Visit note: student robotics team, one robot, for this season's competition.

They need a driven robot. It has to knock down, push and carry plastic bins that stand in a wide wall across the field. One robot only, built to their order. Matches last about two minutes, several a day, indoors on carpet, with knocks from other robots.

What they need:
- At the start it must fit a box 914 mm long, 762 mm wide and 1,524 mm high, and weigh no more than 59 kg. Both are competition rules and are checked.
- Once running, it must sweep a front at least 1.75 m wide, at any height from 550 to 800 mm above the floor.
- It carries two bins of 2 kg, one at each outer end of that front.
- Each outer end must push with at least 20 N.
- Full width within 1.5 s. The whole height change within 12 s.
- Driving speed at least 1.3 m/s, and it must turn on the spot.
- One switch cuts all power. Nothing may then drop or start to move.
- Two people carry it, and nothing may come loose meanwhile.
- The battery is changed between matches.

The rules fix the supply: a 12 V, 18 Ah battery, 181 x 76 x 167 mm and 6 kg, behind a 120 A main breaker. The team also hands over the control electronics, the radio and a warning beacon 98 mm across and 132 mm high, which must stay on the robot. Motors and air parts come from the competition's kit list. Air may be stored at 8 bar and used at 4.1 bar.

Our side: a jobbing workshop with lathes, mills, presses, saws, printers, a router, sheet cutting and folding, and welding, plus outside suppliers for castings, mouldings, gears, grinding, plating and circuit boards.

**Design reasoning**

**A 1.75 m front out of a 762 mm box**

The starting box decides the layout. Slides across the robot would each have to extend 494 mm beyond the box width, in 1.5 s, and both would lie where the lift wants to be. Two arms folded back along the 914 mm length need only a quarter turn. I put their hinges 342 mm apart near the front and make each arm 810 mm long. Open, they span 2 × (171 + 810) = 1,962 mm. A 194 mm hook at each end points outward when folded and forward when open, so that a bin can hang on it by its rim.

The arm is a 25.4 x 50.8 mm aluminium tube with a 1.6 mm wall. A 28 N push at the hook gives 20 N·m at the tube's first bolt holes, about 11 MPa, and the weight of bin and arm adds some 6 MPa. The 2 kg bin and the arm's own weight put about 20 N·m on the hinge. A 10 mm shoulder screw takes it as a couple between two plates 60 mm apart, about 330 N at each. With the arm held open against its buffer, the drive adds about 900 N at the lower plate.

Air turns the arms, because an air cylinder can hold a push without stalling a motor and gives way when overloaded. The rod pulls the arm open on a 34 mm lever. A 2 inch bore at 4.1 bar, less a tenth for seals, pulls 675 N: 23 N·m, or 28 N at the hook. A 1.5 inch bore, even ignoring its rod, gives 421 N and 18 N at the hook, which fails. The swing uses 72 mm of the 102 mm stroke. Rubber buffers stop the arm, with about 15 mm of piston travel left at each end. I use no loop of latex tubing between the cranks to help the arms open. With the power cut it would pull the folded arms open as the trapped air leaks away, and its free tail would make the robot 917 mm long. The 28 N don't need it.

**Three stages, driven from the middle**

A scissor lifts the arms, since it folds low and keeps the platform level. It stands over the front of the chassis, with links 305 mm between end pivots working from 17 to 60 degrees. Two such stages would bring the arms' middle to only 692 mm. Longer links for two stages would need 367 mm, and their rear ends would reach into the space I want for the controller shelf. Three stages give 432 to 956 mm between the stops.

The usual drive pushes the scissor's foot along the floor. I lift about 16 kg with bins, or 157 N. At 17 degrees the foot would need 3 × 157 × cot 17° = 1,540 N. So I stand a lead screw upright between two cross bars on the front pivots of the middle stage. The nut moves a third of the platform's travel, so the force is 3 × 157 = 470 N at every height. The drive is rated at 1,000 N, and its clutch slips at 1,500 N.

The motor is a cordless-drill unit at 450 rpm, on a 1:1 chain. With 2.54 mm lead the nut moves 19 mm/s and covers its 175 mm in 9.2 s. The lead angle is about four degrees, which friction above 0.07 holds with the power off; dry acetal on steel has about 0.2. At clutch slip each side takes 750 N. Taken straight on half a link's reach of 146 mm, that is 109 N·m, and about 150 MPa at the middle hole of the 28.6 x 6 mm link. 6061-T6 yields at about 275 MPa, which leaves room for loads that hang far to the rear. A 25.4 mm tube is welded between each pair of links so that one loaded arm hardly rolls the platform. Its weld softens the links to about 105 MPa; they bear 86 there. I expect just under a degree of roll with one bin out, still to be tested.

The lower stop is set by the beacon: the folded arm stays 14 mm above it. Limit switches end the nut's travel 5 mm before this stop and 10 mm before the upper one.

**Four driven wheels on two deep rails**

Two driven wheels and castors would push with only part of the weight. I drive all four, each side from one drill unit. A 10-tooth sprocket drives 36 teeth on the rear axle, and a second chain joins the front axle. That gives 125 rpm and 1.5 m/s on 229 mm wheels. At 40 A each side has 29 N·m, or 254 N at the floor. Turning on the spot has to scrub the tyres: with friction of 1, 490 N × 0.324 m = 159 N·m, against 2 × 254 × 0.338 = 172 N·m from the motors. Two bins raise the need to 172 as well.

The drill clutch slips at 16.7 N·m, which is 60 N·m at the wheels. If all of it went to the front axle, the link chain would carry 60 / 0.0335 = 1.8 kN. An 06B chain breaks at 8.9 kN. A drill's own spindle shouldn't carry the pinion's pull, so a countershaft on two ball bearings takes it, in a milled cradle that also locates the drill's nose. The cradle slides in slots to tighten the short chain. Acetal shoes take up the long ones.

The rails are 101.6 x 44.5 mm tubes, deep enough for the axle bearings to sit straight in their walls. The rear axle is worst off beside its inner bearing. At clutch slip the short chain pulls 1.1 kN, 46 mm inboard of it: 50 N·m, or about 130 MPa on 15.9 mm. With torque and keyway it is about 200 MPa, and C45 yields at 305. Fatigue has to be worked out.

**Making one**

For a single robot I want stock sections, flat profiles and welds, and no tooling. The frame is 6061 angle and tube, TIG welded, with bearing seats reamed afterwards, since welding moves them. The links are treated the same way. Flat plates are laser cut. Bent pieces are 5052, which folds without cracking. Shafts are turned C45. The deck is 6 mm polycarbonate, routed, and insulates the electrics from the frame.

Wheels, bearings, bushes, chains, screw and nut, cylinders, valves and index plungers are bought. Two-minute matches allow plain bronze bushes and chains without an oil bath.

The platform's leads and hoses climb outside the right-hand links in a zigzag, with a loose bight at each pivot, and end in plugs and push-in fittings at the platform. On the deck, ties hold them inboard of the chains.

Assembly runs upward: frame, axles and drives, the loaded deck from below, the two lower stages with the screw, then platform, arms and third stage as one bench-built unit lowered over the screw. The battery goes in near the end, before the glued panels. It leaves upward, then sideways past the folded arm. Its holder is 130 mm high, so the boots on its terminals need only rise to 399 mm, 7 mm below the underside of the arm at its lowest. With a 160 mm holder they would stand 23 mm too high, and a flat battery can't raise the lift.

**Against the brief**

- Length 914 mm: met, 906.5 mm over ties and screw heads.
- Width 762 mm: not shown, 755 mm over the folded hooks as drawn. That leaves 3 mm a side, which an arm uses up when it stands a quarter of a degree off its buffer. The catches must hold it closer.
- Height 1,524 mm: met, 519 mm.
- Mass 59 kg: estimated at 50 kg, to be weighed.
- Front of 1.75 m: met, 1.96 m.
- Height 550 to 800 mm: met, 447 to 926 mm at the arm's middle, between the limit switches.
- Two 2 kg bins: to be tested, because nothing grips a bin and the platform rolls a little. Each hook needs a raised tip. The lift has the force, 470 N needed of 1,000 N.
- Push of 20 N: met, 28 N.
- Opening in 1.5 s: to be tested. The throttles are to be set for 1 s.
- Height change in 12 s: 9.2 s at 450 rpm, to be tested under load.
- Speed 1.3 m/s: 1.5 m/s at 450 rpm, to be tested on carpet.
- Turning on the spot: not shown, as two bins take all the torque. Less grip in front or a larger axle sprocket must come first, then a test on carpet.
- Power cut: met for the lift, whose screw locks. The breaker on the rear of the frame cuts everything, and the valves shut all their ports. The arms swing level and have no spring on them, so nothing drives them once the air has leaked away. Missed for an arm held half-way, whose trapped air can drive the rod another 30 mm: each needs a brake that grips without power. How far they spring on the trapped air, and how long it holds them, is to be tested.
- Carrying: met with the plungers in, missed if they are forgotten. The weight lies behind the two handles, so each person takes a handle and the frame's rear top edge. An index plunger locks each folded arm. Someone must remember to let the plungers in, so a spring catch must also hold each folded arm by itself and yield to the cylinder. Its force has to be worked out.
- Battery change: met, with one strap and one plug, also with the lift at its lower end.
- Two-minute match: met on charge, 4 of 18 Ah even at 120 A throughout.
- Knocks: not shown. Blows on an open arm and the raised scissor have to be worked out.
- Air: the switch stops at 7.9 bar, the regulator at 4.1. The relief valve must open at 8, not 8.3.
- Team's parts: met, all bolted or strapped on.

The weak spots are my own trades. The chains are open to fingers, so the wheel and lift chains must get sheet guards. Their room, and their mass in the sum for turning, have to be worked out. There are no encoders, so running straight is up to the driver. The 0.5 litre tank holds about 0.38 litre of air at working pressure. Opening both arms takes 0.26 litre, so quick repeats wait for the compressor.

**Open points**

The model that follows doesn't have these changes yet, and all hold up its release:
- catches for the folded arms
- chain guards
- arm brakes
- hook tips
- grip or gearing for turning
- relief valve setting

design.py (build123d, millimetres) builds the pieces and their assembly, and ends with product, the parts list, where each made piece names the folder of its shop programs. Its other words: bodies: what moves as one, the first standing still; joins: how the copies of a body hold; joints: a tree, each at 0 in the pose drawn; holds_by: the pair that keeps a setting, or hand, or load; stops: copies that meet at the end of a range; loops: pins that close a linkage; couples: gears, screws, belts and cables; rolls: how it runs on the floor; cables: drawn only; order: each copy with the way it comes from, and how far; show: about six seconds of the product at work; along: threaded on before the wire is fixed; bends: pressed aside as the other moves; yearly: how many are made in a year; spec: the ratings, loads, sizes and flows of such a product; drives: what moves each axis; tools: tool points with their payload. Part 1 of 4:

FILE: design.py
import math
from collections import defaultdict

from build123d import *


IN = 25.4
SIDES = (-1, 1)
SIDE_NAME = {-1: "left", 1: "right"}
PITCH = {2: 0.4, 3: 0.5, 4: 0.7, 5: 0.8, 6: 1, 8: 1.25, 10: 1.5, 12: 1.75}
CLEARANCE = {3: 3.4, 4: 4.5, 5: 5.5, 6: 6.6, 8: 9, 10: 11}
CORE = {2: 1.6, 4: 3.3, 5: 4.2, 6: 5, 8: 6.8, 10: 8.5}  # tap drills
TAP_LEAD = 4  # drilled depth beyond a blind thread
LEAD_IN = 0.4  # chamfer at the mouth of a seat and on what is pressed into it
EDGE_BREAK = 0.4  # chamfer on the cut edges that a hand meets, on pieces too long for the tumbler
PORT, PORT_PITCH, PORT_DEPTH = 9.73, 0.907, 7  # G1/8

# Frame: two deep tubes nested in four end angles
FRAME_W, FRAME_L, FRAME_Z = 584, 900, 90
WALL = IN / 8
ANGLE = 1.5 * IN
RAIL_W, RAIL_H, RAIL_L = 1.75 * IN, 4 * IN, FRAME_L - 2 * WALL
RAIL_OUT = FRAME_W / 2
RAIL_IN = RAIL_OUT - RAIL_W
RAIL_X, RAIL_Z = RAIL_OUT - RAIL_W / 2, FRAME_Z + WALL + RAIL_H / 2
RAIL_TOP = RAIL_Z + RAIL_H / 2
FRAME_TOP = RAIL_TOP + WALL
CROSS_Y = (403, 670)  # rear faces of the cross members
GAUGE_LINE = 21  # from an angle's corner to its holes
HANDLE_Y, HANDLE_W, HANDLE_T, HANDLE_H, HANDLE_TOP, HANDLE_FOOT = 345, 25, 5, 80, 94, 32
HANDLE_BEND, HANDLE_EDGE = 3 * HANDLE_T, 1  # radii of the middle line and of the flat bar's edges
BEND_RATIO = 1.5  # inside radius over thickness
LABEL_T = 1
NUMBER_PANEL, SIDE_PANEL, SPONSOR_PANEL = (220, 108), (230, 98), (178, 36)
SIDE_PANEL_Y, SPONSOR_X = 330, 201
TIE_X, TIE_W, TIE_T = 145, 7.6, 1.6

# Wheels and their drive
WHEEL_D, TYRE_W, RIM_D, GROOVES = 9 * IN, 52, 168, 54
WHEEL_X, HUB_IN, HUB_OUT = 338, 305, 352
AXLE_Z = WHEEL_D / 2
CHAIN_PITCH, CHAIN_ROLLER, CHAIN_INSIDE = 3 / 8 * IN, 6.35, 5.72  # 06B chain
WHEELBASE = 68 * CHAIN_PITCH
AXLE_Y = (FRAME_L / 2 - WHEELBASE / 2, FRAME_L / 2 + WHEELBASE / 2)
AXLE_D, AXLE_FIT = 5 / 8 * IN, 0.02  # the play comes off the shaft
AXLE_COLLAR_D, AXLE_THREAD, AXLE_END = 22, 12, 371
BEARING_OD, BEARING_W, BEARING_FLANGE, BEARING_PROUD = 1.375 * IN, 8.7, 1.6, 2.4  # FR10
SEAT_PRESS = 0.015  # a bearing's seat is so much under its size; a flange or a cover holds the bearing in it
BEARING_OUT, BEARING_IN = RAIL_OUT + BEARING_PROUD, RAIL_IN - BEARING_PROUD
KEY, KEY_DEPTH, WHEEL_KEY_L, SET_SCREW = 4.76, 2.7, 38, 10  # 3/16 inch keys; in each sprocket an M6 set screw bears on the key
CLIP_GROOVE_D, CLIP_T, CLIP_SLOT, CLIP_LAND = 14.9, 0.9, 1, 2.5  # 5/8 inch circlip
SHAFT_SHIM, END_PLAY = (22, 16, 0.5), 0.1  # the shim under each axle's circlip is picked to give this play
LINK_TEETH, WHEEL_TEETH, MOTOR_TEETH, REDUCTION_LINKS = 22, 36, 10, 44
SPROCKET_L, SPROCKET_HUB, TOOTH_W, PINION_HUB = 22, 40, 5.3, 19.5  # ISO 606 leaves 19.9 for the hub of a 10-tooth sprocket
HUB_L = {"Link sprocket": SPROCKET_L, "Wheel sprocket": 40}  # from the rail inward; the second takes the whole side's torque
SPROCKET_KEY_L = {1: 18, 2: 58}  # one key runs under all the sprockets of an axle
COUNTER_RISE = 28  # slope from the rear axle to the countershaft
COUNTER_D, COUNTER_NECK_D, COUNTER_BARREL_D, COUNTER_PLAY, SOCKET_DEPTH = IN / 2, 17, 23, 0.2, 29
COUNTER_BORE, COUNTER_OD, COUNTER_W = 20, 32, 7  # two 6804 bearings
PIN_D, DRIVE_PIN_D, PIN_L, PIN_AT = 3, 4, 20, 5.5  # spring pins, PIN_AT from the hub's back
SPINDLE_D, SPINDLE_L, SPINDLE_PIN = IN / 2, 27, 21.5  # drill unit
NOSE_D, NOSE_PLAY, NOSE_L, NOSE_PCD, GEARBOX_D, GEARBOX_L, CAN_D, CAN_L = 48, 0.05, 15, 40, 48, 50, 42, 62
PINION_X = BEARING_IN - SPROCKET_L  # back of the 10-tooth sprocket's hub
CHAIN_X = [BEARING_IN - k * SPROCKET_L + TOOTH_W / 2 for k in (1, 2)]  # middles of the link chain and the reduction chain
CHAIN_ROOM = 11  # to each side of its middle: 06B-1 is 13.5 over its pins, and 3.3 more at the connecting link
CRADLE_T, CRADLE_L, CRADLE_TOP, CRADLE_LIP, CRADLE_HOLE, PILOT_DEPTH = 1.75 * IN, 3 * IN, 30, 2, 27, 5
CRADLE_OUT = CHAIN_X[1] - CHAIN_ROOM - 4  # leaves room for the heads of the nose screws
CRADLE_X, NOSE_X = CRADLE_OUT - CRADLE_T / 2, CRADLE_OUT - CRADLE_T + PILOT_DEPTH
CRADLE_SPREAD, CRADLE_SLIDE = 13, (-2, 6)  # the cradle slides in slots to take up 7 of the reduction chain's length
SHOE_D, SHOE_L, SHOE_LIFT = 32, 22, 45  # two shoes, raised in slots, take up more than a pitch of each link chain


def pitch_radius(pitch, teeth):
    return pitch / 2 / math.sin(math.pi / teeth)


def centre_distance(pitch, n1, n2, links):
    """The distance at which a chain of so many links lies taut on its two sprockets."""
    distance = links * pitch / 4
    for _ in range(30):
        slope = math.asin((pitch_radius(pitch, n1) - pitch_radius(pitch, n2)) / distance)
        distance = (links - (n1 + n2) / 2 - (n1 - n2) * slope / math.pi) * pitch / 2 / math.cos(slope)
    return distance


def polar(radius, degrees):
    return radius * math.cos(math.radians(degrees)), radius * math.sin(math.radians(degrees))


COUNTER_REACH = polar(centre_distance(CHAIN_PITCH, WHEEL_TEETH, MOTOR_TEETH, REDUCTION_LINKS), COUNTER_RISE)
COUNTER_Y, COUNTER_Z = AXLE_Y[1] + COUNTER_REACH[0], AXLE_Z + COUNTER_REACH[1]
RAIL_BORES = [(y - FRAME_L / 2, AXLE_Z - RAIL_Z) for y in AXLE_Y]
CRADLE_REAR = FRAME_L - WALL - COUNTER_Y
CRADLE_SCREWS = [(dx, z - COUNTER_Z) for z in (FRAME_Z + GAUGE_LINE, FRAME_TOP - GAUGE_LINE) for dx in (-CRADLE_SPREAD, CRADLE_SPREAD)]
JACK_Y = FRAME_L - GAUGE_LINE
CHAIN_PLATE_H = 0.87 * CHAIN_PITCH
SHOE_Z = AXLE_Z + pitch_radius(CHAIN_PITCH, LINK_TEETH) - CHAIN_PLATE_H / 2 - SHOE_D / 2  # under the top run of a new chain

# Scissor: outer links rise to the rear, inner links to the front, and the front pivots stay on one upright line
STAGES, SCISSOR_W, LINK_L, LINK_W, LINK_T = 3, 215, 12 * IN, 1.125 * IN, 6
POSE, LOWEST, HIGHEST = 20, 17, 60  # slope of the links
SPREAD, RISE = polar(LINK_L, POSE)
PIVOT_Y, PIVOT_D = 65, 10
BUSH_OD, BUSH_FLANGE_D, BUSH_FLANGE = 13, 17, 1.5
BUSH_L = {"Bush": 6, "Long bush": 8, "Spacer bush": 16}  # the longer ones reach across to a pivot block or a roller
# Side play, on each side, takes up the scatter of the sawn and welded widths: between two links, at a cross bar's end and at a pivot block
LINK_PLAY, BAR_PLAY, BLOCK_PLAY = 0.4, 0.3, 0.6
OUTER_X = SCISSOR_W / 2 - LINK_T  # inboard faces of the links
INNER_X = OUTER_X - BUSH_FLANGE - LINK_PLAY - LINK_T
FLANGE_X = INNER_X - BUSH_FLANGE  # of the inner links' bushes
BAR_X = FLANGE_X - BAR_PLAY
BLOCK_X = OUTER_X + BUSH_L["Long bush"] + BLOCK_PLAY
TIE_D, TIE_AT = IN, LINK_L / 2 - 60  # a welded tube makes each pair of links turn as one, so that the platform doesn't roll
TRACK_H, TRACK_W = 1.5 * IN, 0.75 * IN
BLOCK_T, BLOCK_H, BLOCK_L, BLOCK_NOSE, BLOCK_SCREWS = 0.75 * IN, IN, 58, 13, (17, 35)
TRACK_X = BLOCK_X + BLOCK_T + WALL  # outer face of the web
BASE_Z = FRAME_Z + WALL + TRACK_H / 2
LEVEL = [BASE_Z + k * RISE for k in range(STAGES + 1)]
REAR_Y = PIVOT_Y + SPREAD
ROLLER_D, ROLLER_L, ROLLER_WEB, ROLLER_BORE, ROLLER_CHAMFER, HEAD_HOLE = 31.2, 18, 9.8, 10.2, 0.5, 17
ACCESS_HOLE, ACCESS_AT = 12, (REAR_Y - FRAME_L / 2, BASE_Z - RAIL_Z)  # through the rail, for the key of the roller's bolt
BASE_TRACK = (WALL, CROSS_Y[0] - WALL)
LIMIT_REACH, LIMIT_HOLES, LIMIT_T = ROLLER_D / 2 + 8.4, 9.5, 6.4  # from a roller's axis to the switch that it presses
LIMIT_SLOP, NUT_PLATE = 4, (12, 22, 3)  # wide holes and a loose nut plate let each switch be set by 1 either way
LOWER_LIMIT_Y = PIVOT_Y + polar(LINK_L, LOWEST)[0] + LIMIT_REACH  # the roller meets its lever 5 of the nut's travel before the stop
UPPER_LIMIT = (42, LINK_W / 2 + 9)  # along and across the lowest link at full height, whose edge meets the lever 10 of the nut's travel before the stop
SWITCH_LUG_Y, SWITCH_LUG_TOP = (-12, 14), 60  # from the base pivot

# Lift drive
BAR_W, BAR_H, BAR_THREAD = 1.25 * IN, IN, 16
SCREW_D, SCREW_LEAD, JOURNAL_D = IN / 2, IN / 10, 9  # 1/2-10 Acme, whose root is 9.13 at least
SCREW_BEARING_OD, SCREW_BEARING_W, SCREW_HOLE = 26, 8, 20  # two 629 bearings
SCREW_FOOT = 2 * SCREW_BEARING_W - BAR_H / 2  # the screw's shoulder, above the bar's middle
THRUST_D, THRUST_L, THRUST_NOSE = 18, 9, (14, 0.5)  # a steel collar, screwed on and pinned; its nose bears on the inner ring
NUT_D, NUT_BORE, NUT_FLANGE_D, NUT_FLANGE, NUT_SCREWS = 19.9, 20, 42, 5, 15  # the bar rests on the flange
NUT_THREAD, NUT_PITCH = 0.75 * IN, IN / 16  # for the collar on top of the bar
STROKE = (polar(LINK_L, LOWEST)[1] - RISE, polar(LINK_L, HIGHEST)[1] - RISE)
SCREW_TOP = RISE + STROKE[1] + BAR_H / 2 + NUT_FLANGE
SLEEVE_D, SLEEVE_BORE, SLEEVE_L = 15, 13, round(RISE + STROKE[0] - BAR_H / 2 - NUT_FLANGE - SCREW_FOOT - THRUST_L, 1)
LIFT_PITCH, LIFT_ROLLER, LIFT_INSIDE, LIFT_TEETH, LIFT_LINKS, LIFT_SPROCKET_L, LIFT_TOOTH_W = IN / 4, 3.3, 3.18, 16, 40, 16, 2.8  # 04C chain
MOTOR_SETBACK = centre_distance(LIFT_PITCH, LIFT_TEETH, LIFT_TEETH, LIFT_LINKS)
MOUNT_T, MOUNT_W, MOUNT_TAIL, MOUNT_SCREWS, MOUNT_CORNER = 3 / 8 * IN, 64, 25, 24, 8
MOUNT_SLIDE = 3  # the plate slides to the rear in slots to tighten the chain
SPINDLE_BEARING_OD, SPINDLE_BEARING_W, SPINDLE_HOLE = 1.125 * IN, 5 / 16 * IN, 25  # R8 bearing
LIFT_HUB = -BAR_H / 2 - SPINDLE_PIN + PIN_AT  # back of the lift sprockets' hubs, from the bar's middle

# Platform
TUBE = IN
PLATFORM_W, PLATFORM_Y = 532, (22, 445)
PLATFORM_TOP = LEVEL[-1] + TRACK_H / 2
PLATFORM_Z = PLATFORM_TOP - TUBE / 2
TOP_TRACK = (PLATFORM_Y[0] + TUBE, PLATFORM_Y[1] - TUBE)
BAR_HOLES = (149, 225)
REAR_BAR_Y = PLATFORM_Y[1] - TUBE / 2
PLATE_T = 6
BACK_Y, BACK_T, BACK_W, NOTCH_X, NOTCH_H = 39, 8, 296, 100, 45
WINDOW, WINDOW_X, WINDOW_Z = (24, 20), 56, 38
CAP_FRONT, CAP_BACK, CAP_W, LUG, CAP_HOLE = 36, 53, 390, 18, 28
SIDE_POST, SIDE_POST_Y, SIDE_POST_DROP = (0.75 * IN, 3 / 16 * IN, 60), 145, 43
VALVE_Y, VALVE_PLATE_W, VALVE_PLATE_T = 250, 50, 3
VALVE_X = {-1: 185, 1: 226}  # both coils point left
VALVE, VALVE_HOLES, VALVE_OUTLETS = (60, 27, 18), [(-8, 9), (8, 9)], 9.5
HINGE_PLATE = (-52, 40, -42, 24)  # edges from the hinge: inboard, outboard, front, rear

# Arms, given for the right side from the hinge: x outboard, y to the rear
HINGE_X, HINGE_Y, ARM_SWING = 171, 70, 90
ARM_W, ARM_H, ARM_WALL, ARM_START, ARM_L = IN, 2 * IN, IN / 16, 66, 744
ARM_Z = PLATFORM_TOP + PLATE_T + BUSH_FLANGE + ARM_H / 2
HINGE_GAP, HINGE_PLAY = 54, 0.8
ROOT_TOP = HINGE_GAP - HINGE_PLAY - 2 * BUSH_FLANGE - ARM_H / 2
BACK_H = PLATE_T + HINGE_GAP
TONGUE_L, TONGUE_W, TONGUE_H, TONGUE_BOLTS, TONGUE_LEAD = 50, 21.9, 47.3, (12, 38), 1
CRANK_T, SPIGOT_D, SPIGOT_BORE, CRANK_SCREWS, CRANK_THREAD, SINK_D = 10, 19.8, 20, (22, 38), 14, 13.6
CRANK_TOP = ARM_Z - ARM_H / 2 + CRANK_T
ROD_PIN, STRAND_POST = (-36, -36), (28, -4)
CRANK_NOSE = 11
STRIKER_AT = BAR_HOLES[1] - HINGE_X  # hangs under the crank, and meets a buffer behind the front bar with the arm open
STRIKER_D, STRIKER_WALL, STRIKER_L, STRIKER_THREAD, OPEN_BUFFER = 5 / 8 * IN, 2.4, 34, 19, (25, 15)
POST_D, STRAND_POST_H, POST_HEAD_D, POST_HEAD, POST_SPIGOT_D, POST_SPIGOT, PRESS = 10, 35, 14, 2, 8, 9, 0.03  # the spigots are knurled
STIFFENER_START, STIFFENER_L, STIFFENER_RIVETS = 100, 335, (25, 167.5, 310)
HOOK_T, HOOK_L, HOOK_FOOT, HOOK_RIVETS, HOOK_RIVET_Z, HOOK_EYE, HOOK_EYE_D = 5, 194, 65, (30, 53), 14, 181, 10
RIVET_D, RIVET_HOLE = 4.8, 4.9
LATEX_D, STRAND_Z = 8, 12
STRAND_REACH = (ARM_W / 2 + HOOK_EYE - STRAND_POST[0], ARM_START + ARM_L - HOOK_T / 2 - STRAND_POST[1])
CYLINDER_BORE, CYLINDER_STROKE, CYLINDER_CAP_D, CYLINDER_CAP, CYLINDER_EYE = 2 * IN, 4 * IN, 53, 20, 15  # the largest round cylinder of the kit
CYLINDER_SHOULDER = CYLINDER_EYE + 88 + CYLINDER_STROKE
CYLINDER_NOSE, NOSE_RING, TANG_D, TANG_W, ROD_D, ROD_SCREW, ROD_THREAD, JAM_NUT = 14, 28, 24, 16, 5 / 8 * IN, 10, 22, 5
ROD_END_L, ROD_END_W, EYE_SPACER = 43, 14, (16, 10.1, 6)
ROD_SHOULDER = CYLINDER_SHOULDER + 22
CYLINDER_SHUT = ROD_SHOULDER + JAM_NUT + ROD_END_L  # pin to pin
CYLINDER_SPARE = 15  # stroke left with the arm open, and about as much with it folded: the buffers stop the arm, never the piston
CYLINDER_PORTS = (CYLINDER_EYE + CYLINDER_CAP / 2, CYLINDER_SHOULDER - CYLINDER_CAP / 2)
CYLINDER_Z = CRANK_TOP + EYE_SPACER[2] + ROD_END_W / 2
ANCHOR, ANCHOR_WASHER, ANCHOR_THREAD, ANCHOR_X = 0.75 * IN, 1.6, 14, TRACK_X - TRACK_W / 2
ANCHOR_H = CYLINDER_Z - TANG_W / 2 - ANCHOR_WASHER - PLATFORM_TOP
ANCHOR_Y = HINGE_Y - ROD_PIN[0] + math.sqrt((CYLINDER_SHUT + CYLINDER_SPARE) ** 2 - (HINGE_X + ROD_PIN[1] - ANCHOR_X) ** 2)
BUFFER, LUG_W = 20, 25  # for the folded arm
STOW_D, STOW_PITCH, STOW_THREAD, STOW_PIN, STOW_TRAVEL = 16, 1.5, 26, 8, 12  # a long-stroke index plunger (GN 817) locks each folded arm; it rests drawn back for a match
STOW_FLATS, STOW_HEX, STOW_KNOB, STOW_KNOB_H, STOW_GAP, STOW_HOLE = 19, 8, 31, 29, 6, 11  # a loaded arm sinks, and still passes over the block; a jolted one stays on the pin
STOW_Y, STOW_Z = PLATFORM_Y[1] + TUBE / 2, ARM_Z - ARM_H / 2 - STOW_GAP - STOW_THREAD

# Deck and what stands on it
DECK_T, DECK_W, DECK_INSET, DECK_NECK_W, DECK_NECK_Y, DECK_CORNER = 6, 428, 8, 384, 700, 8
DECK_SCREWS_X, REAR_SCREWS_X = (-180, -60, 60, 180), (-130, -45, 45, 130)
DECK_SCREWS = [*((x, y) for y in (GAUGE_LINE, *(y - GAUGE_LINE for y in CROSS_Y)) for x in DECK_SCREWS_X), *((x, FRAME_L - GAUGE_LINE) for x in REAR_SCREWS_X)]
LOOM_X, LOOM_EYE, LOOM_LOOP = 176, 29, (42, 24)  # ties on the cross members keep leads and hoses 20 inboard of the chains
STANDOFF_D, STANDOFF_THREAD, SHELF_H, PANEL_H = IN / 2, 12, 110, 78  # the left chain runs under the breaker panel, also with its shoes fully raised
SHELF_AT, SHELF, SHELF_POSTS = (5, 525), (260, 200), (240, 170)
SHELF_TOP = FRAME_Z + SHELF_H + DECK_T
BATTERY, BATTERY_X = (181, 76, 167), 75
HOLDER_T, HOLDER_H, HOLDER_PLAY, HOLDER_LIP, HOLDER_RIM, HOLDER_SILL = 2, 130, 0.5, 16, 12, 45  # low enough for the battery to leave under the lowest arm
HOLDER_W, HOLDER_D = BATTERY[0] + 2 * HOLDER_PLAY + HOLDER_T, BATTERY[1] + 2 * HOLDER_PLAY + HOLDER_T  # over the middle of the sheet
BATTERY_Y = CROSS_Y[1] + HOLDER_T / 2 + HOLDER_D / 2
STRAP_W, STRAP_T, STRAP_SLOT = 25, 1.5, (4, 26)
STRAP_SPAN, STRAP_Y = HOLDER_W + HOLDER_T + STRAP_T, BATTERY_Y - 8
BEACON_AT, BEACON_Z, BEACON_D, BEACON_H, BEACON_PCD, BEACON_HOLE = (-186, 533), 260, 98, 132, 70, 16
BRACKET_T, BRACKET_Y, BRACKET_W, BRACKET_LAP = 3, 516, 100, 30
EAR = 4  # mounting flanges of the kit electronics
KIT_HOLES = IN
# Place and turn of each; all stand clear of the shelf, with their terminals open from above
CONTROLLER_AT = {"left": (-125, 782, 180), "lift": (-125, 708, 0), "right": (110, 792, 180)}
RELAY_AT = {"left valve": (-174, 240, 180), "right valve": (-174, 312, 180), "beacon": (-181, 442, 180), "compressor": (176, 290, 0)}
FUSE_BLOCK_AT, FUSE_BLOCK_HOLES = (-168, 525), [(0, -45), (0, 45)]
BREAKER_AT, BREAKER_HOLES = (-42, 836), [(30, -16), (-30, 16)]  # on top of the frame's rear, out of the way of arms and chains
BREAKER_PLATE, BREAKER_LAP, BREAKER_Z = (84, 70), 18, FRAME_TOP + PLATE_T
PLUG_AT, PLUG_HOLES = (-70, 748), [(-9.5, -22), (9.5, -22)]
PANEL_AT, PANEL_HOLES = (-198, 125), [(x, y) for x in (-7, 28) for y in (-60, 60)]
COMPRESSOR_AT, COMPRESSOR_HOLES, COMPRESSOR_PORT = (176, 128), [(x, y) for x in (-26, 26) for y in (-60, 60)], (0, -46, 122)
REGULATOR_AT, REGULATOR_HOLES = (178, 500), [(-12, -12), (12, 12)]
TANK_AT, TANK_D, TANK_H, TANK_PORTS, TANK_HOLE = (-63, 565), 76, 135, 16, 78
BRAIN_AT, BRAIN_HOLES = (42, 488), [(x, y) for x in (-68, 68) for y in (-32, 32)]
RADIO_AT, RADIO_HOLES = (45, 590), [(-52, 0), (52, 0)]
BOARD_AT, BOARD, BOARD_HOLE, BOARD_LIFT = (-78, 487), (64, 64, 1.6), 3.2, 6
BOARD_HOLES = [(x, y) for x in (-27, 27) for y in (-27, 27)]
BOARD_COLUMNS = [7 * (k - 3.5) for k in range(8)]  # five switches and three bits of the program selector
BOARD_INPUTS = [(x, -18) for x in BOARD_COLUMNS[:5]]
BOARD_OUTPUT = (0, 25)


def spots(at, holes):
    return [(at[0] + x, at[1] + y) for x, y in holes]


KIT_EARS = [(-KIT_HOLES, 0), (KIT_HOLES, 0)]
SHELF_FEET = spots(SHELF_AT, [(x * SHELF_POSTS[0] / 2, y * SHELF_POSTS[1] / 2) for x in SIDES for y in SIDES])
PANEL_FEET = spots(PANEL_AT, PANEL_HOLES)
DECK_UNIT_SCREWS = [*(p for at in [*CONTROLLER_AT.values(), *RELAY_AT.values()] for p in spots(at, KIT_EARS)), *spots(FUSE_BLOCK_AT, FUSE_BLOCK_HOLES)]
DECK_FOOT_SCREWS = [*spots(COMPRESSOR_AT, COMPRESSOR_HOLES), *spots(REGULATOR_AT, REGULATOR_HOLES), TANK_AT]
SHELF_UNIT_SCREWS = [*spots(BRAIN_AT, BRAIN_HOLES), *spots(RADIO_AT, RADIO_HOLES)]
DECK_HOLES = {
    CLEARANCE[3]: spots(PLUG_AT, PLUG_HOLES),
    CLEARANCE[4]: DECK_UNIT_SCREWS,
    CLEARANCE[5]: [*SHELF_FEET, *PANEL_FEET, *DECK_FOOT_SCREWS],
    CLEARANCE[6]: DECK_SCREWS,  # wide for M5, so that the sheet can swell and shrink
}
SHELF_HOLES = {CLEARANCE[3]: spots(BOARD_AT, BOARD_HOLES), CLEARANCE[4]: SHELF_UNIT_SCREWS, CLEARANCE[5]: SHELF_FEET}
STRAP_SLOTS = [(BATTERY_X + side * STRAP_SPAN / 2, STRAP_Y) for side in SIDES]

X, Y, Z = Vector(1, 0, 0), Vector(0, 1, 0), Vector(0, 0, 1)
ON = (Align.CENTER, Align.CENTER, Align.MIN)
UNDER = (Align.CENTER, Align.CENTER, Align.MAX)


def facing(point, normal, x_dir=None):
    """A place whose z axis points along the normal."""
    return Location(Plane(origin=point, z_dir=normal, x_dir=x_dir))


def half_section(*points):
    """The (radius, z) outline of a round piece."""
    with BuildSketch(Plane.XZ) as section:
        Polygon(*points, align=None)
    return section.sketch


def bent_strip(plane, thickness, *points):
    """The section of a bent sheet, along the corners of its middle line."""
    with BuildSketch(plane) as section:
        with BuildLine():
            FilletPolyline(*points, radius=(BEND_RATIO + 0.5) * thickness)
        trace(line_width=thickness)
    return section.sketch.clean()


def band_round(*circles):
    """The outline that a taut band makes round the circles (x, y, radius), taken anticlockwise."""
    pairs = list(zip(circles, circles[1:] + circles[:1]))
    leaves = [math.degrees(math.atan2(b[1] - a[1], b[0] - a[0]) - math.acos((a[2] - b[2]) / math.dist(a[:2], b[:2]))) for a, b in pairs]
    with BuildSketch() as outline:
        with BuildLine():
            for k, (a, b) in enumerate(pairs):
                arc = CenterArc(a[:2], a[2], leaves[k - 1], (leaves[k] - leaves[k - 1]) % 360)
                Line(arc @ 1, Vector(b[:2]) + polar(b[2], leaves[k]))
        make_face()
    return outline.sketch


def tapped_hole(size, depth):
    """A blind thread with the drilled lead beyond it."""
    Hole(size / 2, depth)
    Hole(CORE[size] / 2, depth + TAP_LEAD)


def seat_hole(diameter, depth=None):
    """A bore with a lead-in at its mouth."""
    Hole(diameter / 2, depth)
    Cone(diameter / 2 - LEAD_IN, diameter / 2 + LEAD_IN, 2 * LEAD_IN, align=UNDER, mode=Mode.SUBTRACT)


def break_tube_ends(tube, all_round=False):
    """Chamfers both ends of a tube that lies along y: its upright walls inside and out, and all round, the others outside."""
    ends = tube.faces().filter_by(Axis.Y)
    level = [edge for end in ends for edge in end.outer_wire().edges().filter_by(Axis.X) if all_round]
    chamfer([*ends.edges().filter_by(Axis.Z), *level], EDGE_BREAK)  # inside, the cutter runs out just short of the corners


# ---------------------------------------------------------------- frame


def make_side_rail():
    with BuildPart() as rail:
        with BuildSketch(Plane.XZ):
            Rectangle(RAIL_W, RAIL_H)
            Rectangle(RAIL_W - 2 * WALL, RAIL_H - 2 * WALL, mode=Mode.SUBTRACT)
        extrude(amount=RAIL_L / 2, both=True)
        break_tube_ends(rail)  # the end angles cover the level walls
        with Locations(*[facing((side * RAIL_W / 2, y, z), side * X) for side in SIDES for y, z in RAIL_BORES]):
            seat_hole(BEARING_OD - SEAT_PRESS, 2 * WALL)  # bearing seats, reamed in line once the frame is welded
        with Locations(facing((0, *ACCESS_AT), X)):
            Hole(ACCESS_HOLE / 2)
    return rail.part


def cradle_slots(up):
    """The two ends (x, z) of each slot in a rear angle; up is -1 for the top angle, which hangs upside down."""
    return [[(side * CRADLE_X + dx, GAUGE_LINE + up * slide) for slide in CRADLE_SLIDE] for side in SIDES for dx in (-CRADLE_SPREAD, CRADLE_SPREAD)]


def angle_bar(length, deck_screws=(), jack_screws=(), slots=(), ties=(), open_ends=True):
    with BuildPart() as bar:
        with BuildSketch(Plane.YZ):
            Polygon((0, 0), (ANGLE, 0), (ANGLE, WALL), (WALL, WALL), (WALL, ANGLE), (0, ANGLE), align=None)
        extrude(amount=length / 2, both=True)
        if open_ends:
            outside = [edge for edge in bar.faces().filter_by(Axis.X).edges() if edge.length > ANGLE - WALL / 2]
            chamfer(outside, EDGE_BREAK)
        for size, places in ((5, deck_screws), (6, jack_screws)):
            for x in places:
                with Locations((x, GAUGE_LINE)):
                    Hole(CLEARANCE[size] / 2)  # those for the deck are drilled once the frame is welded
        for (x, start), (_, end) in slots:
            with BuildSketch(Plane.XZ):
                with Locations((x, (start + end) / 2)):
                    SlotCenterToCenter(abs(end - start), CLEARANCE[6], rotation=90)
            extrude(amount=-WALL, mode=Mode.SUBTRACT)
        for x in ties:
            with Locations(facing((x, 0, LOOM_EYE), Y)):
                Hole(CLEARANCE[4] / 2)
    return bar.part


JACK_XS, LOOM_XS = (-CRADLE_X, CRADLE_X), (-LOOM_X, LOOM_X)


def make_front_top_angle():
    return angle_bar(FRAME_W)


def make_front_bottom_angle():
    return angle_bar(FRAME_W, DECK_SCREWS_X)


def make_rear_top_angle():
    return angle_bar(FRAME_W, jack_screws=JACK_XS, slots=cradle_slots(-1))


def make_rear_bottom_angle():
    return angle_bar(FRAME_W, REAR_SCREWS_X, slots=cradle_slots(1))


def make_cross_member():
    return angle_bar(2 * RAIL_IN, DECK_SCREWS_X, ties=LOOM_XS, open_ends=False)


def make_shoe_lug():
    """Stands in a cross member; its origin is the shoe's axis with a new chain, x to the rear."""
    with BuildPart() as lug:
        with BuildSketch() as outline:
            with Locations((GAUGE_LINE - WALL, FRAME_Z + WALL - SHOE_Z)):
                Rectangle(ANGLE - WALL, SHOE_Z - FRAME_Z - WALL + SHOE_LIFT + SHOE_D / 2, align=(Align.MAX, Align.MIN))
            fillet(outline.vertices().group_by(Axis.Y)[-1], 8)
            with Locations((0, SHOE_LIFT / 2)):
                SlotCenterToCenter(SHOE_LIFT, CLEARANCE[8], rotation=90, mode=Mode.SUBTRACT)
        extrude(amount=PLATE_T / 2, both=True)
    return lug.part


def make_chain_shoe():
    with BuildPart() as shoe:
        Cylinder(SHOE_D / 2, SHOE_L, align=ON)
        Hole(8 / 2)  # M8
    return shoe.part


def make_breaker_plate():
    """Laps on to the rear top angle; its origin lies under the breaker's middle."""
    with BuildPart() as plate:
        with BuildSketch():
            with Locations((0, FRAME_L - ANGLE + BREAKER_LAP - BREAKER_AT[1])):
                RectangleRounded(*BREAKER_PLATE, 5, align=(Align.CENTER, Align.MAX))
        extrude(amount=PLATE_T)
        with Locations(*BREAKER_HOLES):
            Hole(4 / 2)  # M4
    return plate.part


def track(start, end, switch=None):
    """A channel that traps a roller; its origin lies on the web, at the fixed pivot."""
    with BuildPart() as channel:
        with BuildSketch(Plane.XZ.offset(PIVOT_Y - end)):
            Rectangle(TRACK_W, TRACK_H, align=(Align.MIN, Align.CENTER))
            with Locations((WALL, 0)):
                Rectangle(TRACK_W, TRACK_H - 2 * WALL, align=(Align.MIN, Align.CENTER), mode=Mode.SUBTRACT)
        extrude(amount=end - start)
        with Locations(*[facing((0, y, 0), X) for y in BLOCK_SCREWS]):
            Hole(CLEARANCE[6] / 2)
        with Locations(facing((0, SPREAD, 0), X)):
            Hole(HEAD_HOLE / 2)  # the roller's bolt goes in here
        if switch:
            with Locations(*[facing((0, switch - PIVOT_Y, side * LIMIT_HOLES / 2), X) for side in SIDES]):
                Hole(LIMIT_SLOP / 2)
    return channel.part


def make_base_track():
    return track(*BASE_TRACK, switch=LOWER_LIMIT_Y)


def make_top_track():
    return track(*TOP_TRACK)


UPPER_LIMIT_AT = Vector(polar(UPPER_LIMIT[0], HIGHEST)) + polar(UPPER_LIMIT[1], HIGHEST + 90)
UPPER_LIMIT_SCREWS = [UPPER_LIMIT_AT + polar(side * LIMIT_HOLES / 2, HIGHEST) for side in SIDES]


def make_switch_lug():
    """Welded to the edge of the left base track; its origin lies on the base pivot's axis, x to the rear."""
    (front, rear), foot = SWITCH_LUG_Y, TRACK_H / 2 - WALL
    with BuildPart() as lug:
        with BuildSketch() as outline:
            Polygon((front, foot), (rear, foot), (rear, SWITCH_LUG_TOP), (front, SWITCH_LUG_TOP), align=None)
            fillet(outline.vertices().group_by(Axis.Y)[-1], 3)
        extrude(amount=WALL)
        with Locations(*UPPER_LIMIT_SCREWS):
            Hole(LIMIT_SLOP / 2)
    return lug.part


def make_nut_plate():
    with BuildPart() as plate:
        with BuildSketch():
            RectangleRounded(*NUT_PLATE[:2], 2)
        extrude(amount=NUT_PLATE[2])
        with GridLocations(0, LIMIT_HOLES, 1, 2):
            Hole(2 / 2)  # M2
    return plate.part


HANDLE_LINE = [(side * y, z) for side in SIDES for y, z in [(HANDLE_TOP / 2, HANDLE_H), (HANDLE_TOP / 2 + HANDLE_H, 0), (HANDLE_TOP / 2 + HANDLE_H + HANDLE_FOOT, 0)][::side]]


def make_handle():
    """Flat bar with round edges; the weld beads cover its sawn ends."""
    with BuildPart() as handle:
        with BuildLine(Plane.YZ) as path:
            FilletPolyline(*HANDLE_LINE, radius=HANDLE_BEND)
        with BuildSketch(Plane(origin=(0, *HANDLE_LINE[0]), x_dir=X, z_dir=Y)):
            RectangleRounded(HANDLE_W, HANDLE_T, HANDLE_EDGE)
        sweep(path=path.wire())
    return handle.part


BRACKET_H = BEACON_Z - BRACKET_T / 2 - RAIL_TOP + BRACKET_LAP
BRACKET_REACH = BEACON_AT[0] + RAIL_IN - BRACKET_T / 2  # from the middle of the upright leg to the beacon's axis
BRACKET_LINE = [(0, -BRACKET_H), (0, 0), (BRACKET_REACH + BEACON_D / 2, 0)]
BEACON_SCREWS = [polar(BEACON_PCD / 2, angle) for angle in (30, 150, 270)]


def make_beacon_bracket():
    with BuildPart() as bracket:
        extrude(bent_strip(Plane.XZ, BRACKET_T, *BRACKET_LINE), amount=BRACKET_W / 2, both=True)
        with Locations((BRACKET_REACH, BEACON_AT[1] - BRACKET_Y)):
            Hole(BEACON_HOLE / 2)  # for the leads
            with Locations(*BEACON_SCREWS):
                Hole(CLEARANCE[4] / 2)
    return bracket.part


HOLDER_LINE = [(side * x, y) for side in SIDES for x, y in [(HOLDER_W / 2, -HOLDER_D / 2), (HOLDER_W / 2, HOLDER_D / 2), (HOLDER_W / 2 - HOLDER_LIP, HOLDER_D / 2)][::side]]
HOLDER_WINDOW_H = HOLDER_H - HOLDER_SILL - HOLDER_RIM


def holder_window(wall):
    with BuildSketch() as window:
        RectangleRounded(wall - 2 * HOLDER_RIM, HOLDER_WINDOW_H, 5)
    return window.sketch


def make_battery_holder():
    with BuildPart() as holder:
        extrude(bent_strip(Plane.XY, HOLDER_T, *HOLDER_LINE), amount=HOLDER_H, dir=Z)
        middle = Pos(0, HOLDER_SILL + HOLDER_WINDOW_H / 2)
        extrude(Plane.XZ.offset(HOLDER_D / 2) * middle * holder_window(HOLDER_W), amount=HOLDER_T, both=True, mode=Mode.SUBTRACT)
        extrude(Plane.YZ * middle * holder_window(HOLDER_D), amount=HOLDER_W, both=True, mode=Mode.SUBTRACT)
    return holder.part


def make_deck():
    """The floor for the electrics; its origin lies on top, under the middle of the frame's front."""
    with BuildPart() as deck:
        with BuildSketch() as outline:
            right = [(DECK_W / 2, DECK_INSET), (DECK_W / 2, DECK_NECK_Y), (DECK_NECK_W / 2, DECK_NECK_Y), (DECK_NECK_W / 2, FRAME_L - DECK_INSET)]
            Polygon(*right, *[(-x, y) for x, y in right[::-1]], align=None)  # narrower between the large sprockets
            fillet(outline.vertices(), DECK_CORNER)
            with Locations(*STRAP_SLOTS):
                SlotOverall(STRAP_SLOT[1], STRAP_SLOT[0], rotation=90, mode=Mode.SUBTRACT)
        extrude(amount=-DECK_T)
        for size, places in DECK_HOLES.items():
            with Locations(*places):
                Hole(size / 2)
    return deck.part


def make_shelf():
    with BuildPart() as shelf:
        with BuildSketch():
            RectangleRounded(*SHELF, DECK_CORNER)
        extrude(amount=-DECK_T)
        with Locations((-SHELF_AT[0], -SHELF_AT[1])):
            with Locations(TANK_AT):
                Hole(TANK_HOLE / 2)
            for size, places in SHELF_HOLES.items():
                with Locations(*places):
                    Hole(size / 2)
    return shelf.part


def tapped_rod(diameter, length, size, depth):
    with BuildPart() as rod:
        Cylinder(diameter / 2, length, align=ON)
        chamfer(rod.edges().filter_by(GeomType.CIRCLE), 0.3)
        with Locations(facing((0, 0, 0), -Z), (0, 0, length)):
            tapped_hole(size, depth)
    return rod.part


def make_shelf_standoff():
    return tapped_rod(STANDOFF_D, SHELF_H, 5, STANDOFF_THREAD)


def make_panel_standoff():
    return tapped_rod(STANDOFF_D, PANEL_H, 5, STANDOFF_THREAD)


def label(size):
    with BuildPart() as panel:
        with BuildSketch():
            RectangleRounded(*size, 1)
        extrude(amount=LABEL_T)
    return panel.part


def make_number_panel():
    return label(NUMBER_PANEL)


def make_side_panel():
    return label(SIDE_PANEL)


def make_sponsor_panel():
    return label(SPONSOR_PANEL)


# ---------------------------------------------------------------- wheel drive
# The shafts lie along z, which points outboard; z is the distance from the robot's middle, less RAIL_X.

SHAFT_R = (AXLE_D - AXLE_FIT) / 2
AXLE_THREAD_START, AXLE_RELIEF, AXLE_RELIEF_D = HUB_OUT - 0.5, 3, 9.6
WHEEL_KEY_X, KEY_RUN_OUT = (HUB_IN + HUB_OUT) / 2, 10


def sprocket_seats(count):
    """The name and the inboard face of each sprocket on an axle."""
    names = list(HUB_L)[:count]
    return [(name, BEARING_IN - sum(HUB_L[n] for n in names[:k + 1])) for k, name in enumerate(names)]


def sprocket_key_x(count):
    return (BEARING_IN + sprocket_seats(count)[-1][1]) / 2


def keyways(count):
    """Middle and length of each; the sprockets' runs out at the axle's end, where the key slides in."""
    return [(WHEEL_KEY_X, WHEEL_KEY_L), (sprocket_key_x(count) - KEY_RUN_OUT / 2, SPROCKET_KEY_L[count] + KEY_RUN_OUT)]


def axle_clip(count):
    """The outboard side of the circlip's groove."""
    return sprocket_seats(count)[-1][1] - SHAFT_SHIM[2] - END_PLAY


def axle(sprockets):
    groove = axle_clip(sprockets)
    end = groove - CLIP_SLOT - CLIP_LAND
    outline = [
        (0, end), (SHAFT_R - 0.5, end), (SHAFT_R, end + 0.5),
        (SHAFT_R, groove - CLIP_SLOT), (CLIP_GROOVE_D / 2, groove - CLIP_SLOT), (CLIP_GROOVE_D / 2, groove), (SHAFT_R, groove),
        (SHAFT_R, BEARING_OUT), (AXLE_COLLAR_D / 2, BEARING_OUT), (AXLE_COLLAR_D / 2, HUB_IN), (SHAFT_R, HUB_IN),
        (SHAFT_R, AXLE_THREAD_START - 0.5), (SHAFT_R - 0.5, AXLE_THREAD_START),
        (AXLE_RELIEF_D / 2, AXLE_THREAD_START), (AXLE_RELIEF_D / 2, AXLE_THREAD_START + AXLE_RELIEF), (AXLE_THREAD / 2, AXLE_THREAD_START + AXLE_RELIEF),
        (AXLE_THREAD / 2, AXLE_END - 1.2), (AXLE_THREAD / 2 - 1.2, AXLE_END), (0, AXLE_END),
    ]
    with BuildPart() as shaft:
        revolve(half_section(*[(r, x - RAIL_X) for r, x in outline]), Axis.Z)
        with BuildSketch(Plane.YZ.offset(AXLE_D / 2 - KEY_DEPTH)):
            for x, length in keyways(sprockets):
                with Locations((0, x - RAIL_X)):
                    SlotOverall(length, KEY, rotation=90)
        extrude(amount=KEY, mode=Mode.SUBTRACT)
    return shaft.part


def make_front_axle():
    return axle(1)


def make_rear_axle():
    return axle(2)


COUNTER_BEARINGS = (NOSE_X, CRADLE_OUT - CRADLE_LIP - COUNTER_W)  # their inboard faces
COUNTER_BARREL = (COUNTER_BEARINGS[0] + COUNTER_W + COUNTER_PLAY / 2, COUNTER_BEARINGS[1] - COUNTER_PLAY / 2)
COUNTER_PINS = ((PINION_X - PIN_AT, COUNTER_D), (NOSE_X + SPINDLE_PIN, COUNTER_BARREL_D))
COUNTER_R, COUNTER_JOURNAL_R = (COUNTER_D - AXLE_FIT) / 2, COUNTER_BORE / 2 - 0.005
# The (radius, x) corners from the socket's mouth to the barrel, and from the sprocket's end to the barrel
COUNTER_INNER = [(COUNTER_JOURNAL_R - 0.5, NOSE_X), (COUNTER_JOURNAL_R, NOSE_X + 0.5), (COUNTER_JOURNAL_R, COUNTER_BARREL[0]), (COUNTER_BARREL_D / 2, COUNTER_BARREL[0])]
COUNTER_OUTER = [
    (COUNTER_R - 0.5, PINION_X), (COUNTER_R, PINION_X - 0.5), (COUNTER_R, PINION_X - SPROCKET_L), (COUNTER_NECK_D / 2, PINION_X - SPROCKET_L),
    (COUNTER_NECK_D / 2, CRADLE_OUT + 1), (COUNTER_JOURNAL_R, CRADLE_OUT - 0.5), (COUNTER_JOURNAL_R, COUNTER_BARREL[1]), (COUNTER_BARREL_D / 2, COUNTER_BARREL[1]),
]


def make_countershaft():
    """Sits on the drill's spindle and takes the chain's pull off it."""
    outline = [(0, NOSE_X), *COUNTER_INNER, *COUNTER_OUTER[::-1], (0, PINION_X)]
    with BuildPart() as shaft:
        revolve(half_section(*[(r, x - RAIL_X) for r, x in outline]), Axis.Z)
        with Locations(facing((0, 0, NOSE_X - RAIL_X), -Z)):
            seat_hole(SPINDLE_D, SOCKET_DEPTH)
        with Locations(*[facing((0, 0, x - RAIL_X), X) for x, _ in COUNTER_PINS]):
            Hole(DRIVE_PIN_D / 2)
    return shaft.part


CRADLE_FOOT, CRADLE_THREAD, JACK_THREAD = CRADLE_SCREWS[0][1] - 11, 17, 22
NOSE_SCREWS = [polar(NOSE_PCD / 2, angle) for angle in range(45, 360, 90)]


def motor_cradle(side):
    """The drill's pilot and both bearing seats share one bore, so nothing needs lining up: x to the rear, y up, z to the right."""
    inboard = facing((0, 0, -side * CRADLE_T / 2), -side * Z)
    with BuildPart() as cradle:
        with Locations((CRADLE_REAR, CRADLE_TOP)):
            Box(CRADLE_L, CRADLE_TOP - CRADLE_FOOT, CRADLE_T, align=(Align.MAX, Align.MAX, Align.CENTER))
        Hole(CRADLE_HOLE / 2)
        with Locations(inboard):
            seat_hole(NOSE_D, PILOT_DEPTH)
        with Locations(inboard * Pos(0, 0, -PILOT_DEPTH)):
            seat_hole(COUNTER_OD - SEAT_PRESS, CRADLE_T - PILOT_DEPTH - CRADLE_LIP)
        with Locations(*NOSE_SCREWS):
            Hole(CLEARANCE[4] / 2)
        with Locations(*[facing((CRADLE_REAR, y, z), X) for z, y in CRADLE_SCREWS]):
            tapped_hole(6, CRADLE_THREAD)
        with Locations(facing((JACK_Y - COUNTER_Y, CRADLE_TOP, 0), Y)):
            tapped_hole(6, JACK_THREAD)
    return cradle.part


def make_motor_cradle():
    return motor_cradle(1)


def make_left_motor_cradle():
    return motor_cradle(-1)


# ---------------------------------------------------------------- scissor


def make_scissor_link():
    with BuildPart() as link:
        with BuildSketch():
            SlotCenterToCenter(LINK_L, LINK_W)
        extrude(amount=LINK_T)
        with Locations(*[facing((x, 0, 0), -Z) for x in (-LINK_L / 2, 0, LINK_L / 2)]):
            seat_hole(BUSH_OD)  # reamed in line for the bushes once the pair is welded
        with Locations((TIE_AT, 0)):
            Hole(CLEARANCE[6] / 2)  # vents the tube
    return link.part


def make_inner_tie_rod():
    return sleeve(TIE_D, TIE_D - 2 * WALL, 2 * INNER_X)


def make_outer_tie_rod():
    return sleeve(TIE_D, TIE_D - 2 * WALL, 2 * OUTER_X)


def make_pivot_block():
    """Lies in a track and carries a fixed pivot: x along the track, from the pivot."""
    with BuildPart() as block:
        with Locations((BLOCK_L / 2 - BLOCK_NOSE, 0)):
            Box(BLOCK_L, BLOCK_H, BLOCK_T, align=ON)
        Hole(8 / 2)  # M8
        with Locations(*[(x, 0) for x in BLOCK_SCREWS]):
            Hole(6 / 2)  # M6
    return block.part


def make_roller():
    bore, recess, outside = ROLLER_BORE / 2, HEAD_HOLE / 2, ROLLER_D / 2
    with BuildPart() as roller:
        revolve(half_section((bore, 0), (outside, 0), (outside, ROLLER_L), (recess, ROLLER_L), (recess, ROLLER_WEB), (bore, ROLLER_WEB)), Axis.Z)
        chamfer(roller.edges().filter_by(GeomType.CIRCLE).group_by(SortBy.RADIUS)[-1], ROLLER_CHAMFER)
    return roller.part


def sleeve(outside, bore, length):
    with BuildPart() as ring:
        Cylinder(outside / 2, length, align=ON)
        Hole(bore / 2)
    return ring.part


def make_stop_sleeve():
    return sleeve(SLEEVE_D, SLEEVE_BORE, SLEEVE_L)


def cross_bar(bore, screw, spacing, seat=None):
    with BuildPart() as bar:
        Box(2 * BAR_X, BAR_W, BAR_H)
        with Locations(*[facing((side * BAR_X, 0, 0), side * X) for side in SIDES]):
            tapped_hole(8, BAR_THREAD)
        Hole(bore / 2)
        with Locations(*[(side * spacing, 0) for side in SIDES]):
            Hole(screw / 2)  # tapped through
        with Locations(facing((0, 0, -BAR_H / 2), -Z)):
            seat_hole(*seat or (bore, BAR_H))
    return bar.part


def make_screw_bar():
    return cross_bar(SCREW_HOLE, 6, MOUNT_SCREWS, seat=(SCREW_BEARING_OD - SEAT_PRESS, 2 * SCREW_BEARING_W))


def make_nut_bar():
    return cross_bar(NUT_BORE, 5, NUT_SCREWS)


def mount_outline():
    with BuildSketch() as outline:
        with Locations((0, -BAR_W / 2 - MOUNT_SLIDE)):
            RectangleRounded(MOUNT_W, MOUNT_SLIDE + BAR_W / 2 + MOTOR_SETBACK + MOUNT_TAIL, MOUNT_CORNER, align=(Align.CENTER, Align.MIN))
    return outline.sketch


MOUNT_SLOTS = [(0, SCREW_HOLE), *((side * MOUNT_SCREWS, CLEARANCE[6]) for side in SIDES)]


def make_motor_plate():
    """Closes the screw's bearing seat and carries the lift motor; its origin lies on top, on the screw's axis."""
    with BuildPart() as plate:
        extrude(mount_outline(), amount=-MOUNT_T)
        with BuildSketch():
            for x, width in MOUNT_SLOTS:
                with Locations((x, -MOUNT_SLIDE / 2)):
                    SlotCenterToCenter(MOUNT_SLIDE, width, rotation=90)
        extrude(amount=-MOUNT_T, mode=Mode.SUBTRACT)
        with Locations((0, MOTOR_SETBACK)):
            Hole(SPINDLE_HOLE / 2)
            seat_hole(SPINDLE_BEARING_OD - SEAT_PRESS, SPINDLE_BEARING_W)
            with Locations(*NOSE_SCREWS):
                Hole(CLEARANCE[4] / 2)
    return plate.part


# ---------------------------------------------------------------- platform


def square_tube(length, holes):
    """Mitred at both ends; its long side is at -y."""
    with BuildPart() as tube:
        with BuildSketch(Plane.YZ):
            Rectangle(TUBE, TUBE)
            Rectangle(TUBE - 2 * WALL, TUBE - 2 * WALL, mode=Mode.SUBTRACT)
        extrude(amount=length / 2, both=True)
        for side in SIDES:
            split(bisect_by=Plane(origin=(side * (length - TUBE) / 2, 0, 0), z_dir=(side, 1, 0)), keep=Keep.BOTTOM)
        with Locations(*[facing((x, 0, 0), Y) for x in holes]):
            Hole(CLEARANCE[6] / 2)
    return tube.part


END_BAR_HOLES = [side * x for side in SIDES for x in BAR_HOLES]
SIDE_BAR_L, SIDE_BAR_Y = PLATFORM_Y[1] - PLATFORM_Y[0], sum(PLATFORM_Y) / 2

def make_platform_end_bar():
    return square_tube(PLATFORM_W, END_BAR_HOLES)


def make_platform_side_bar():
    return square_tube(SIDE_BAR_L, [SIDE_POST_Y - SIDE_BAR_Y])


def make_back_plate():
    with BuildPart() as plate:
        with BuildSketch():
            right = [(NOTCH_X, 0), (NOTCH_X, NOTCH_H), (BACK_W / 2, NOTCH_H), (BACK_W / 2, BACK_H)]
            Polygon(*right, *[(-x, y) for x, y in right[::-1]], align=None)  # the cranks swing under its ends
            with Locations(*[(side * WINDOW_X, WINDOW_Z) for side in SIDES]):
                RectangleRounded(*WINDOW, 2, mode=Mode.SUBTRACT)
        extrude(amount=BACK_T)
    return plate.part


def top_plate_outline():
    with BuildSketch() as outline:
        with Locations((0, CAP_FRONT - HINGE_Y)):
            Rectangle(CAP_W, CAP_BACK - CAP_FRONT, align=(Align.CENTER, Align.MIN))
        with GridLocations(2 * HINGE_X, 0, 2, 1):
            Circle(LUG)
        Rectangle(2 * (HINGE_X + LUG), HINGE_Y - CAP_FRONT, align=(Align.CENTER, Align.MAX))
        Rectangle(2 * HINGE_X, LUG, align=(Align.CENTER, Align.MIN))
        fillet([v for v in outline.vertices() if abs(v.Y - CAP_BACK + HINGE_Y) < 0.01 or abs(v.X) > HINGE_X + LUG + 1], 2)
        with Locations((0, PIVOT_Y - HINGE_Y)):
            Circle(CAP_HOLE / 2, mode=Mode.SUBTRACT)  # clears the lead screw
    return outline.sketch


def make_top_plate():
    """Holds the upper ends of both arm pivots; its origin lies midway between them."""
    with BuildPart() as plate:
        extrude(top_plate_outline(), amount=PLATE_T, dir=Z)
        chamfer(plate.faces().filter_by(Plane.XY).edges(), EDGE_BREAK)
        with Locations(*[(side * HINGE_X, 0, PLATE_T) for side in SIDES]):
            seat_hole(PIVOT_D)  # reamed in line with the hinge plates once the platform is welded
    return plate.part


def make_hinge_plate():
    inboard, outboard, front, rear = HINGE_PLATE
    with BuildPart() as plate:
        with BuildSketch() as outline:
            Polygon((inboard, front), (outboard, front), (outboard, 0), (outboard - rear, rear), (inboard, rear), align=None)
            fillet(outline.vertices(), 3)
        extrude(amount=PLATE_T)
        Hole(PIVOT_D / 2)
    return plate.part


def make_anchor_block():
    with BuildPart() as block:
        Box(ANCHOR, ANCHOR, ANCHOR_H, align=ON)
        with Locations((0, 0, ANCHOR_H)):
            tapped_hole(8, ANCHOR_THREAD)
    return block.part


def make_stow_block():
    with BuildPart() as block:
        Box(TUBE, TUBE, STOW_THREAD, align=ON)
        Hole(STOW_D / 2)  # M16 x 1.5
    return block.part


def make_buffer_lug():
    with BuildPart() as lug:
        with BuildSketch():
            Circle(LUG_W / 2)
            Rectangle(LUG_W, ARM_Z - PLATFORM_TOP, align=(Align.CENTER, Align.MAX))
        extrude(amount=PLATE_T)
        Hole(CLEARANCE[6] / 2)
    return lug.part


VALVE_PLATE_L = PLATFORM_W / 2 - TRACK_X - 6


def make_valve_plate():
    """Drilled for either side; x runs outboard from the track."""
    with BuildPart() as plate:
        Box(VALVE_PLATE_L, VALVE_PLATE_W, VALVE_PLATE_T, align=(Align.MIN, Align.CENTER, Align.MIN))
        with Locations(*[(x - TRACK_X + dx, 0) for x in VALVE_X.values() for dx, _ in VALVE_HOLES]):
            Hole(CLEARANCE[3] / 2)
    return plate.part


def make_side_post():
    width, thickness, length = SIDE_POST
    with BuildPart() as post:
        with Locations((0, length / 2 - SIDE_POST_DROP)):
            Box(width, length, thickness, align=ON)
        Hole(CLEARANCE[6] / 2)
    return post.part


# ---------------------------------------------------------------- arms
# The tube, root and hook have their origin on the hinge, at the height of the arm's middle.

ARM_END = ARM_START + ARM_L
ARM_BOLTS = [ARM_START + y for y in TONGUE_BOLTS]
STIFFENER_HOLES = [STIFFENER_START + y for y in STIFFENER_RIVETS]
HOOK_HOLES = [(ARM_END - y, side * HOOK_RIVET_Z) for y in HOOK_RIVETS for side in SIDES]


def arm_tube(side):
    with BuildPart() as tube:
        with BuildSketch(Plane.XZ.offset(-ARM_END)):
            Rectangle(ARM_W, ARM_H)
            Rectangle(ARM_W - 2 * ARM_WALL, ARM_H - 2 * ARM_WALL, mode=Mode.SUBTRACT)
        extrude(amount=ARM_L)
        break_tube_ends(tube, all_round=True)
        with Locations(*[facing((0, y, 0), X) for y in ARM_BOLTS]):
            Hole(CLEARANCE[6] / 2)
        with Locations(*[(0, y, ARM_H / 2) for y in STIFFENER_HOLES], *[facing((side * ARM_W / 2, y, z), X) for y, z in HOOK_HOLES]):
            Hole(RIVET_HOLE / 2, 2 * ARM_WALL)
        with Locations(facing((0, STOW_Y - HINGE_Y, -ARM_H / 2), -Z)):
            Hole(STOW_HOLE / 2, 2 * ARM_WALL)
    return tube.part


def make_left_arm_tube():
    return arm_tube(-1)


def make_right_arm_tube():
    return arm_tube(1)


ROOT_UNDER = CRANK_T - ARM_H / 2


def root_outline():
    with BuildSketch() as outline:
        Circle(TONGUE_W / 2)
        Rectangle(TONGUE_W, ARM_START + TONGUE_L, align=(Align.CENTER, Align.MIN))
        chamfer(outline.vertices().group_by(Axis.Y)[-1], TONGUE_LEAD)
    return outline.sketch


def make_arm_root():
    """A solid block with the hinge's bushes; its spigot locates the crank and its tongue fills the tube."""
    with BuildPart() as root:
        extrude(Plane.XY.offset(ROOT_TOP) * root_outline(), amount=ROOT_TOP + ARM_H / 2, dir=-Z)
        with Locations((0, ARM_START, ROOT_UNDER)):
            Box(ARM_W, 2 * ARM_START, CRANK_T, align=(Align.CENTER, Align.MAX, Align.MAX), mode=Mode.SUBTRACT)
        with Locations((0, 0, ROOT_UNDER)):
            Cylinder(SPIGOT_D / 2, CRANK_T, align=UNDER)
        with Locations(*[(0, ARM_START, side * ARM_H / 2) for side in SIDES]):
            Box(ARM_W, TONGUE_L, ARM_H - TONGUE_H, align=(Align.CENTER, Align.MIN, Align.CENTER), mode=Mode.SUBTRACT)
        chamfer(root.faces().sort_by(Axis.Y)[-1].edges().filter_by(Axis.X), TONGUE_LEAD)
        with Locations((0, 0, ROOT_TOP), facing((0, 0, -ARM_H / 2), -Z)):
            seat_hole(BUSH_OD)
        with Locations(*[facing((0, y, ROOT_UNDER), -Z) for y in CRANK_SCREWS]):
            tapped_hole(6, CRANK_THREAD)
        with Locations(facing((0, STRIKER_AT, ROOT_UNDER), -Z)):
            tapped_hole(10, STRIKER_THREAD)
        with Locations(*[facing((0, y, 0), X) for y in ARM_BOLTS]):
            Hole(CLEARANCE[6] / 2)
    return root.part


def crank_outline(side):
    circles = [(*ROD_PIN, CRANK_NOSE), (*STRAND_POST, CRANK_NOSE + 2), (0, STRIKER_AT, CRANK_NOSE)]
    return band_round(*[(side * x, y, r) for x, y, r in circles[::side]])


def crank(side):
    with BuildPart() as plate:
        extrude(crank_outline(side), amount=CRANK_T, dir=Z)
        Hole(SPIGOT_BORE / 2)
        with Locations((side * ROD_PIN[0], ROD_PIN[1])):
            Hole(10 / 2)  # M10
        with Locations((0, STRIKER_AT)):
            Hole(CLEARANCE[10] / 2)
        with Locations((side * STRAND_POST[0], STRAND_POST[1])):
            Hole(POST_SPIGOT_D / 2)  # reamed
        with Locations(*[facing((0, y, 0), -Z) for y in CRANK_SCREWS]):
            CounterSinkHole(CLEARANCE[6] / 2, SINK_D / 2, counter_sink_angle=90)
    return plate.part


def make_left_crank():
    return crank(-1)


def make_right_crank():
    return crank(1)


def make_striker():
    return sleeve(STRIKER_D, STRIKER_D - 2 * STRIKER_WALL, STRIKER_L)


def post_outline(height):
    spigot, neck, head = (POST_SPIGOT_D + PRESS) / 2, POST_D / 2, POST_HEAD_D / 2
    return [
        (0, -POST_SPIGOT), (spigot - 0.5, -POST_SPIGOT), (spigot, 0.5 - POST_SPIGOT), (spigot, 0), (neck, 0),
        (neck, height - head + neck), (head, height), (head, height + POST_HEAD), (0, height + POST_HEAD),
    ]


def tubing_post(height):
    with BuildPart() as post:
        revolve(half_section(*post_outline(height)), Axis.Z)
    return post.part


def make_strand_post():
    return tubing_post(STRAND_POST_H)
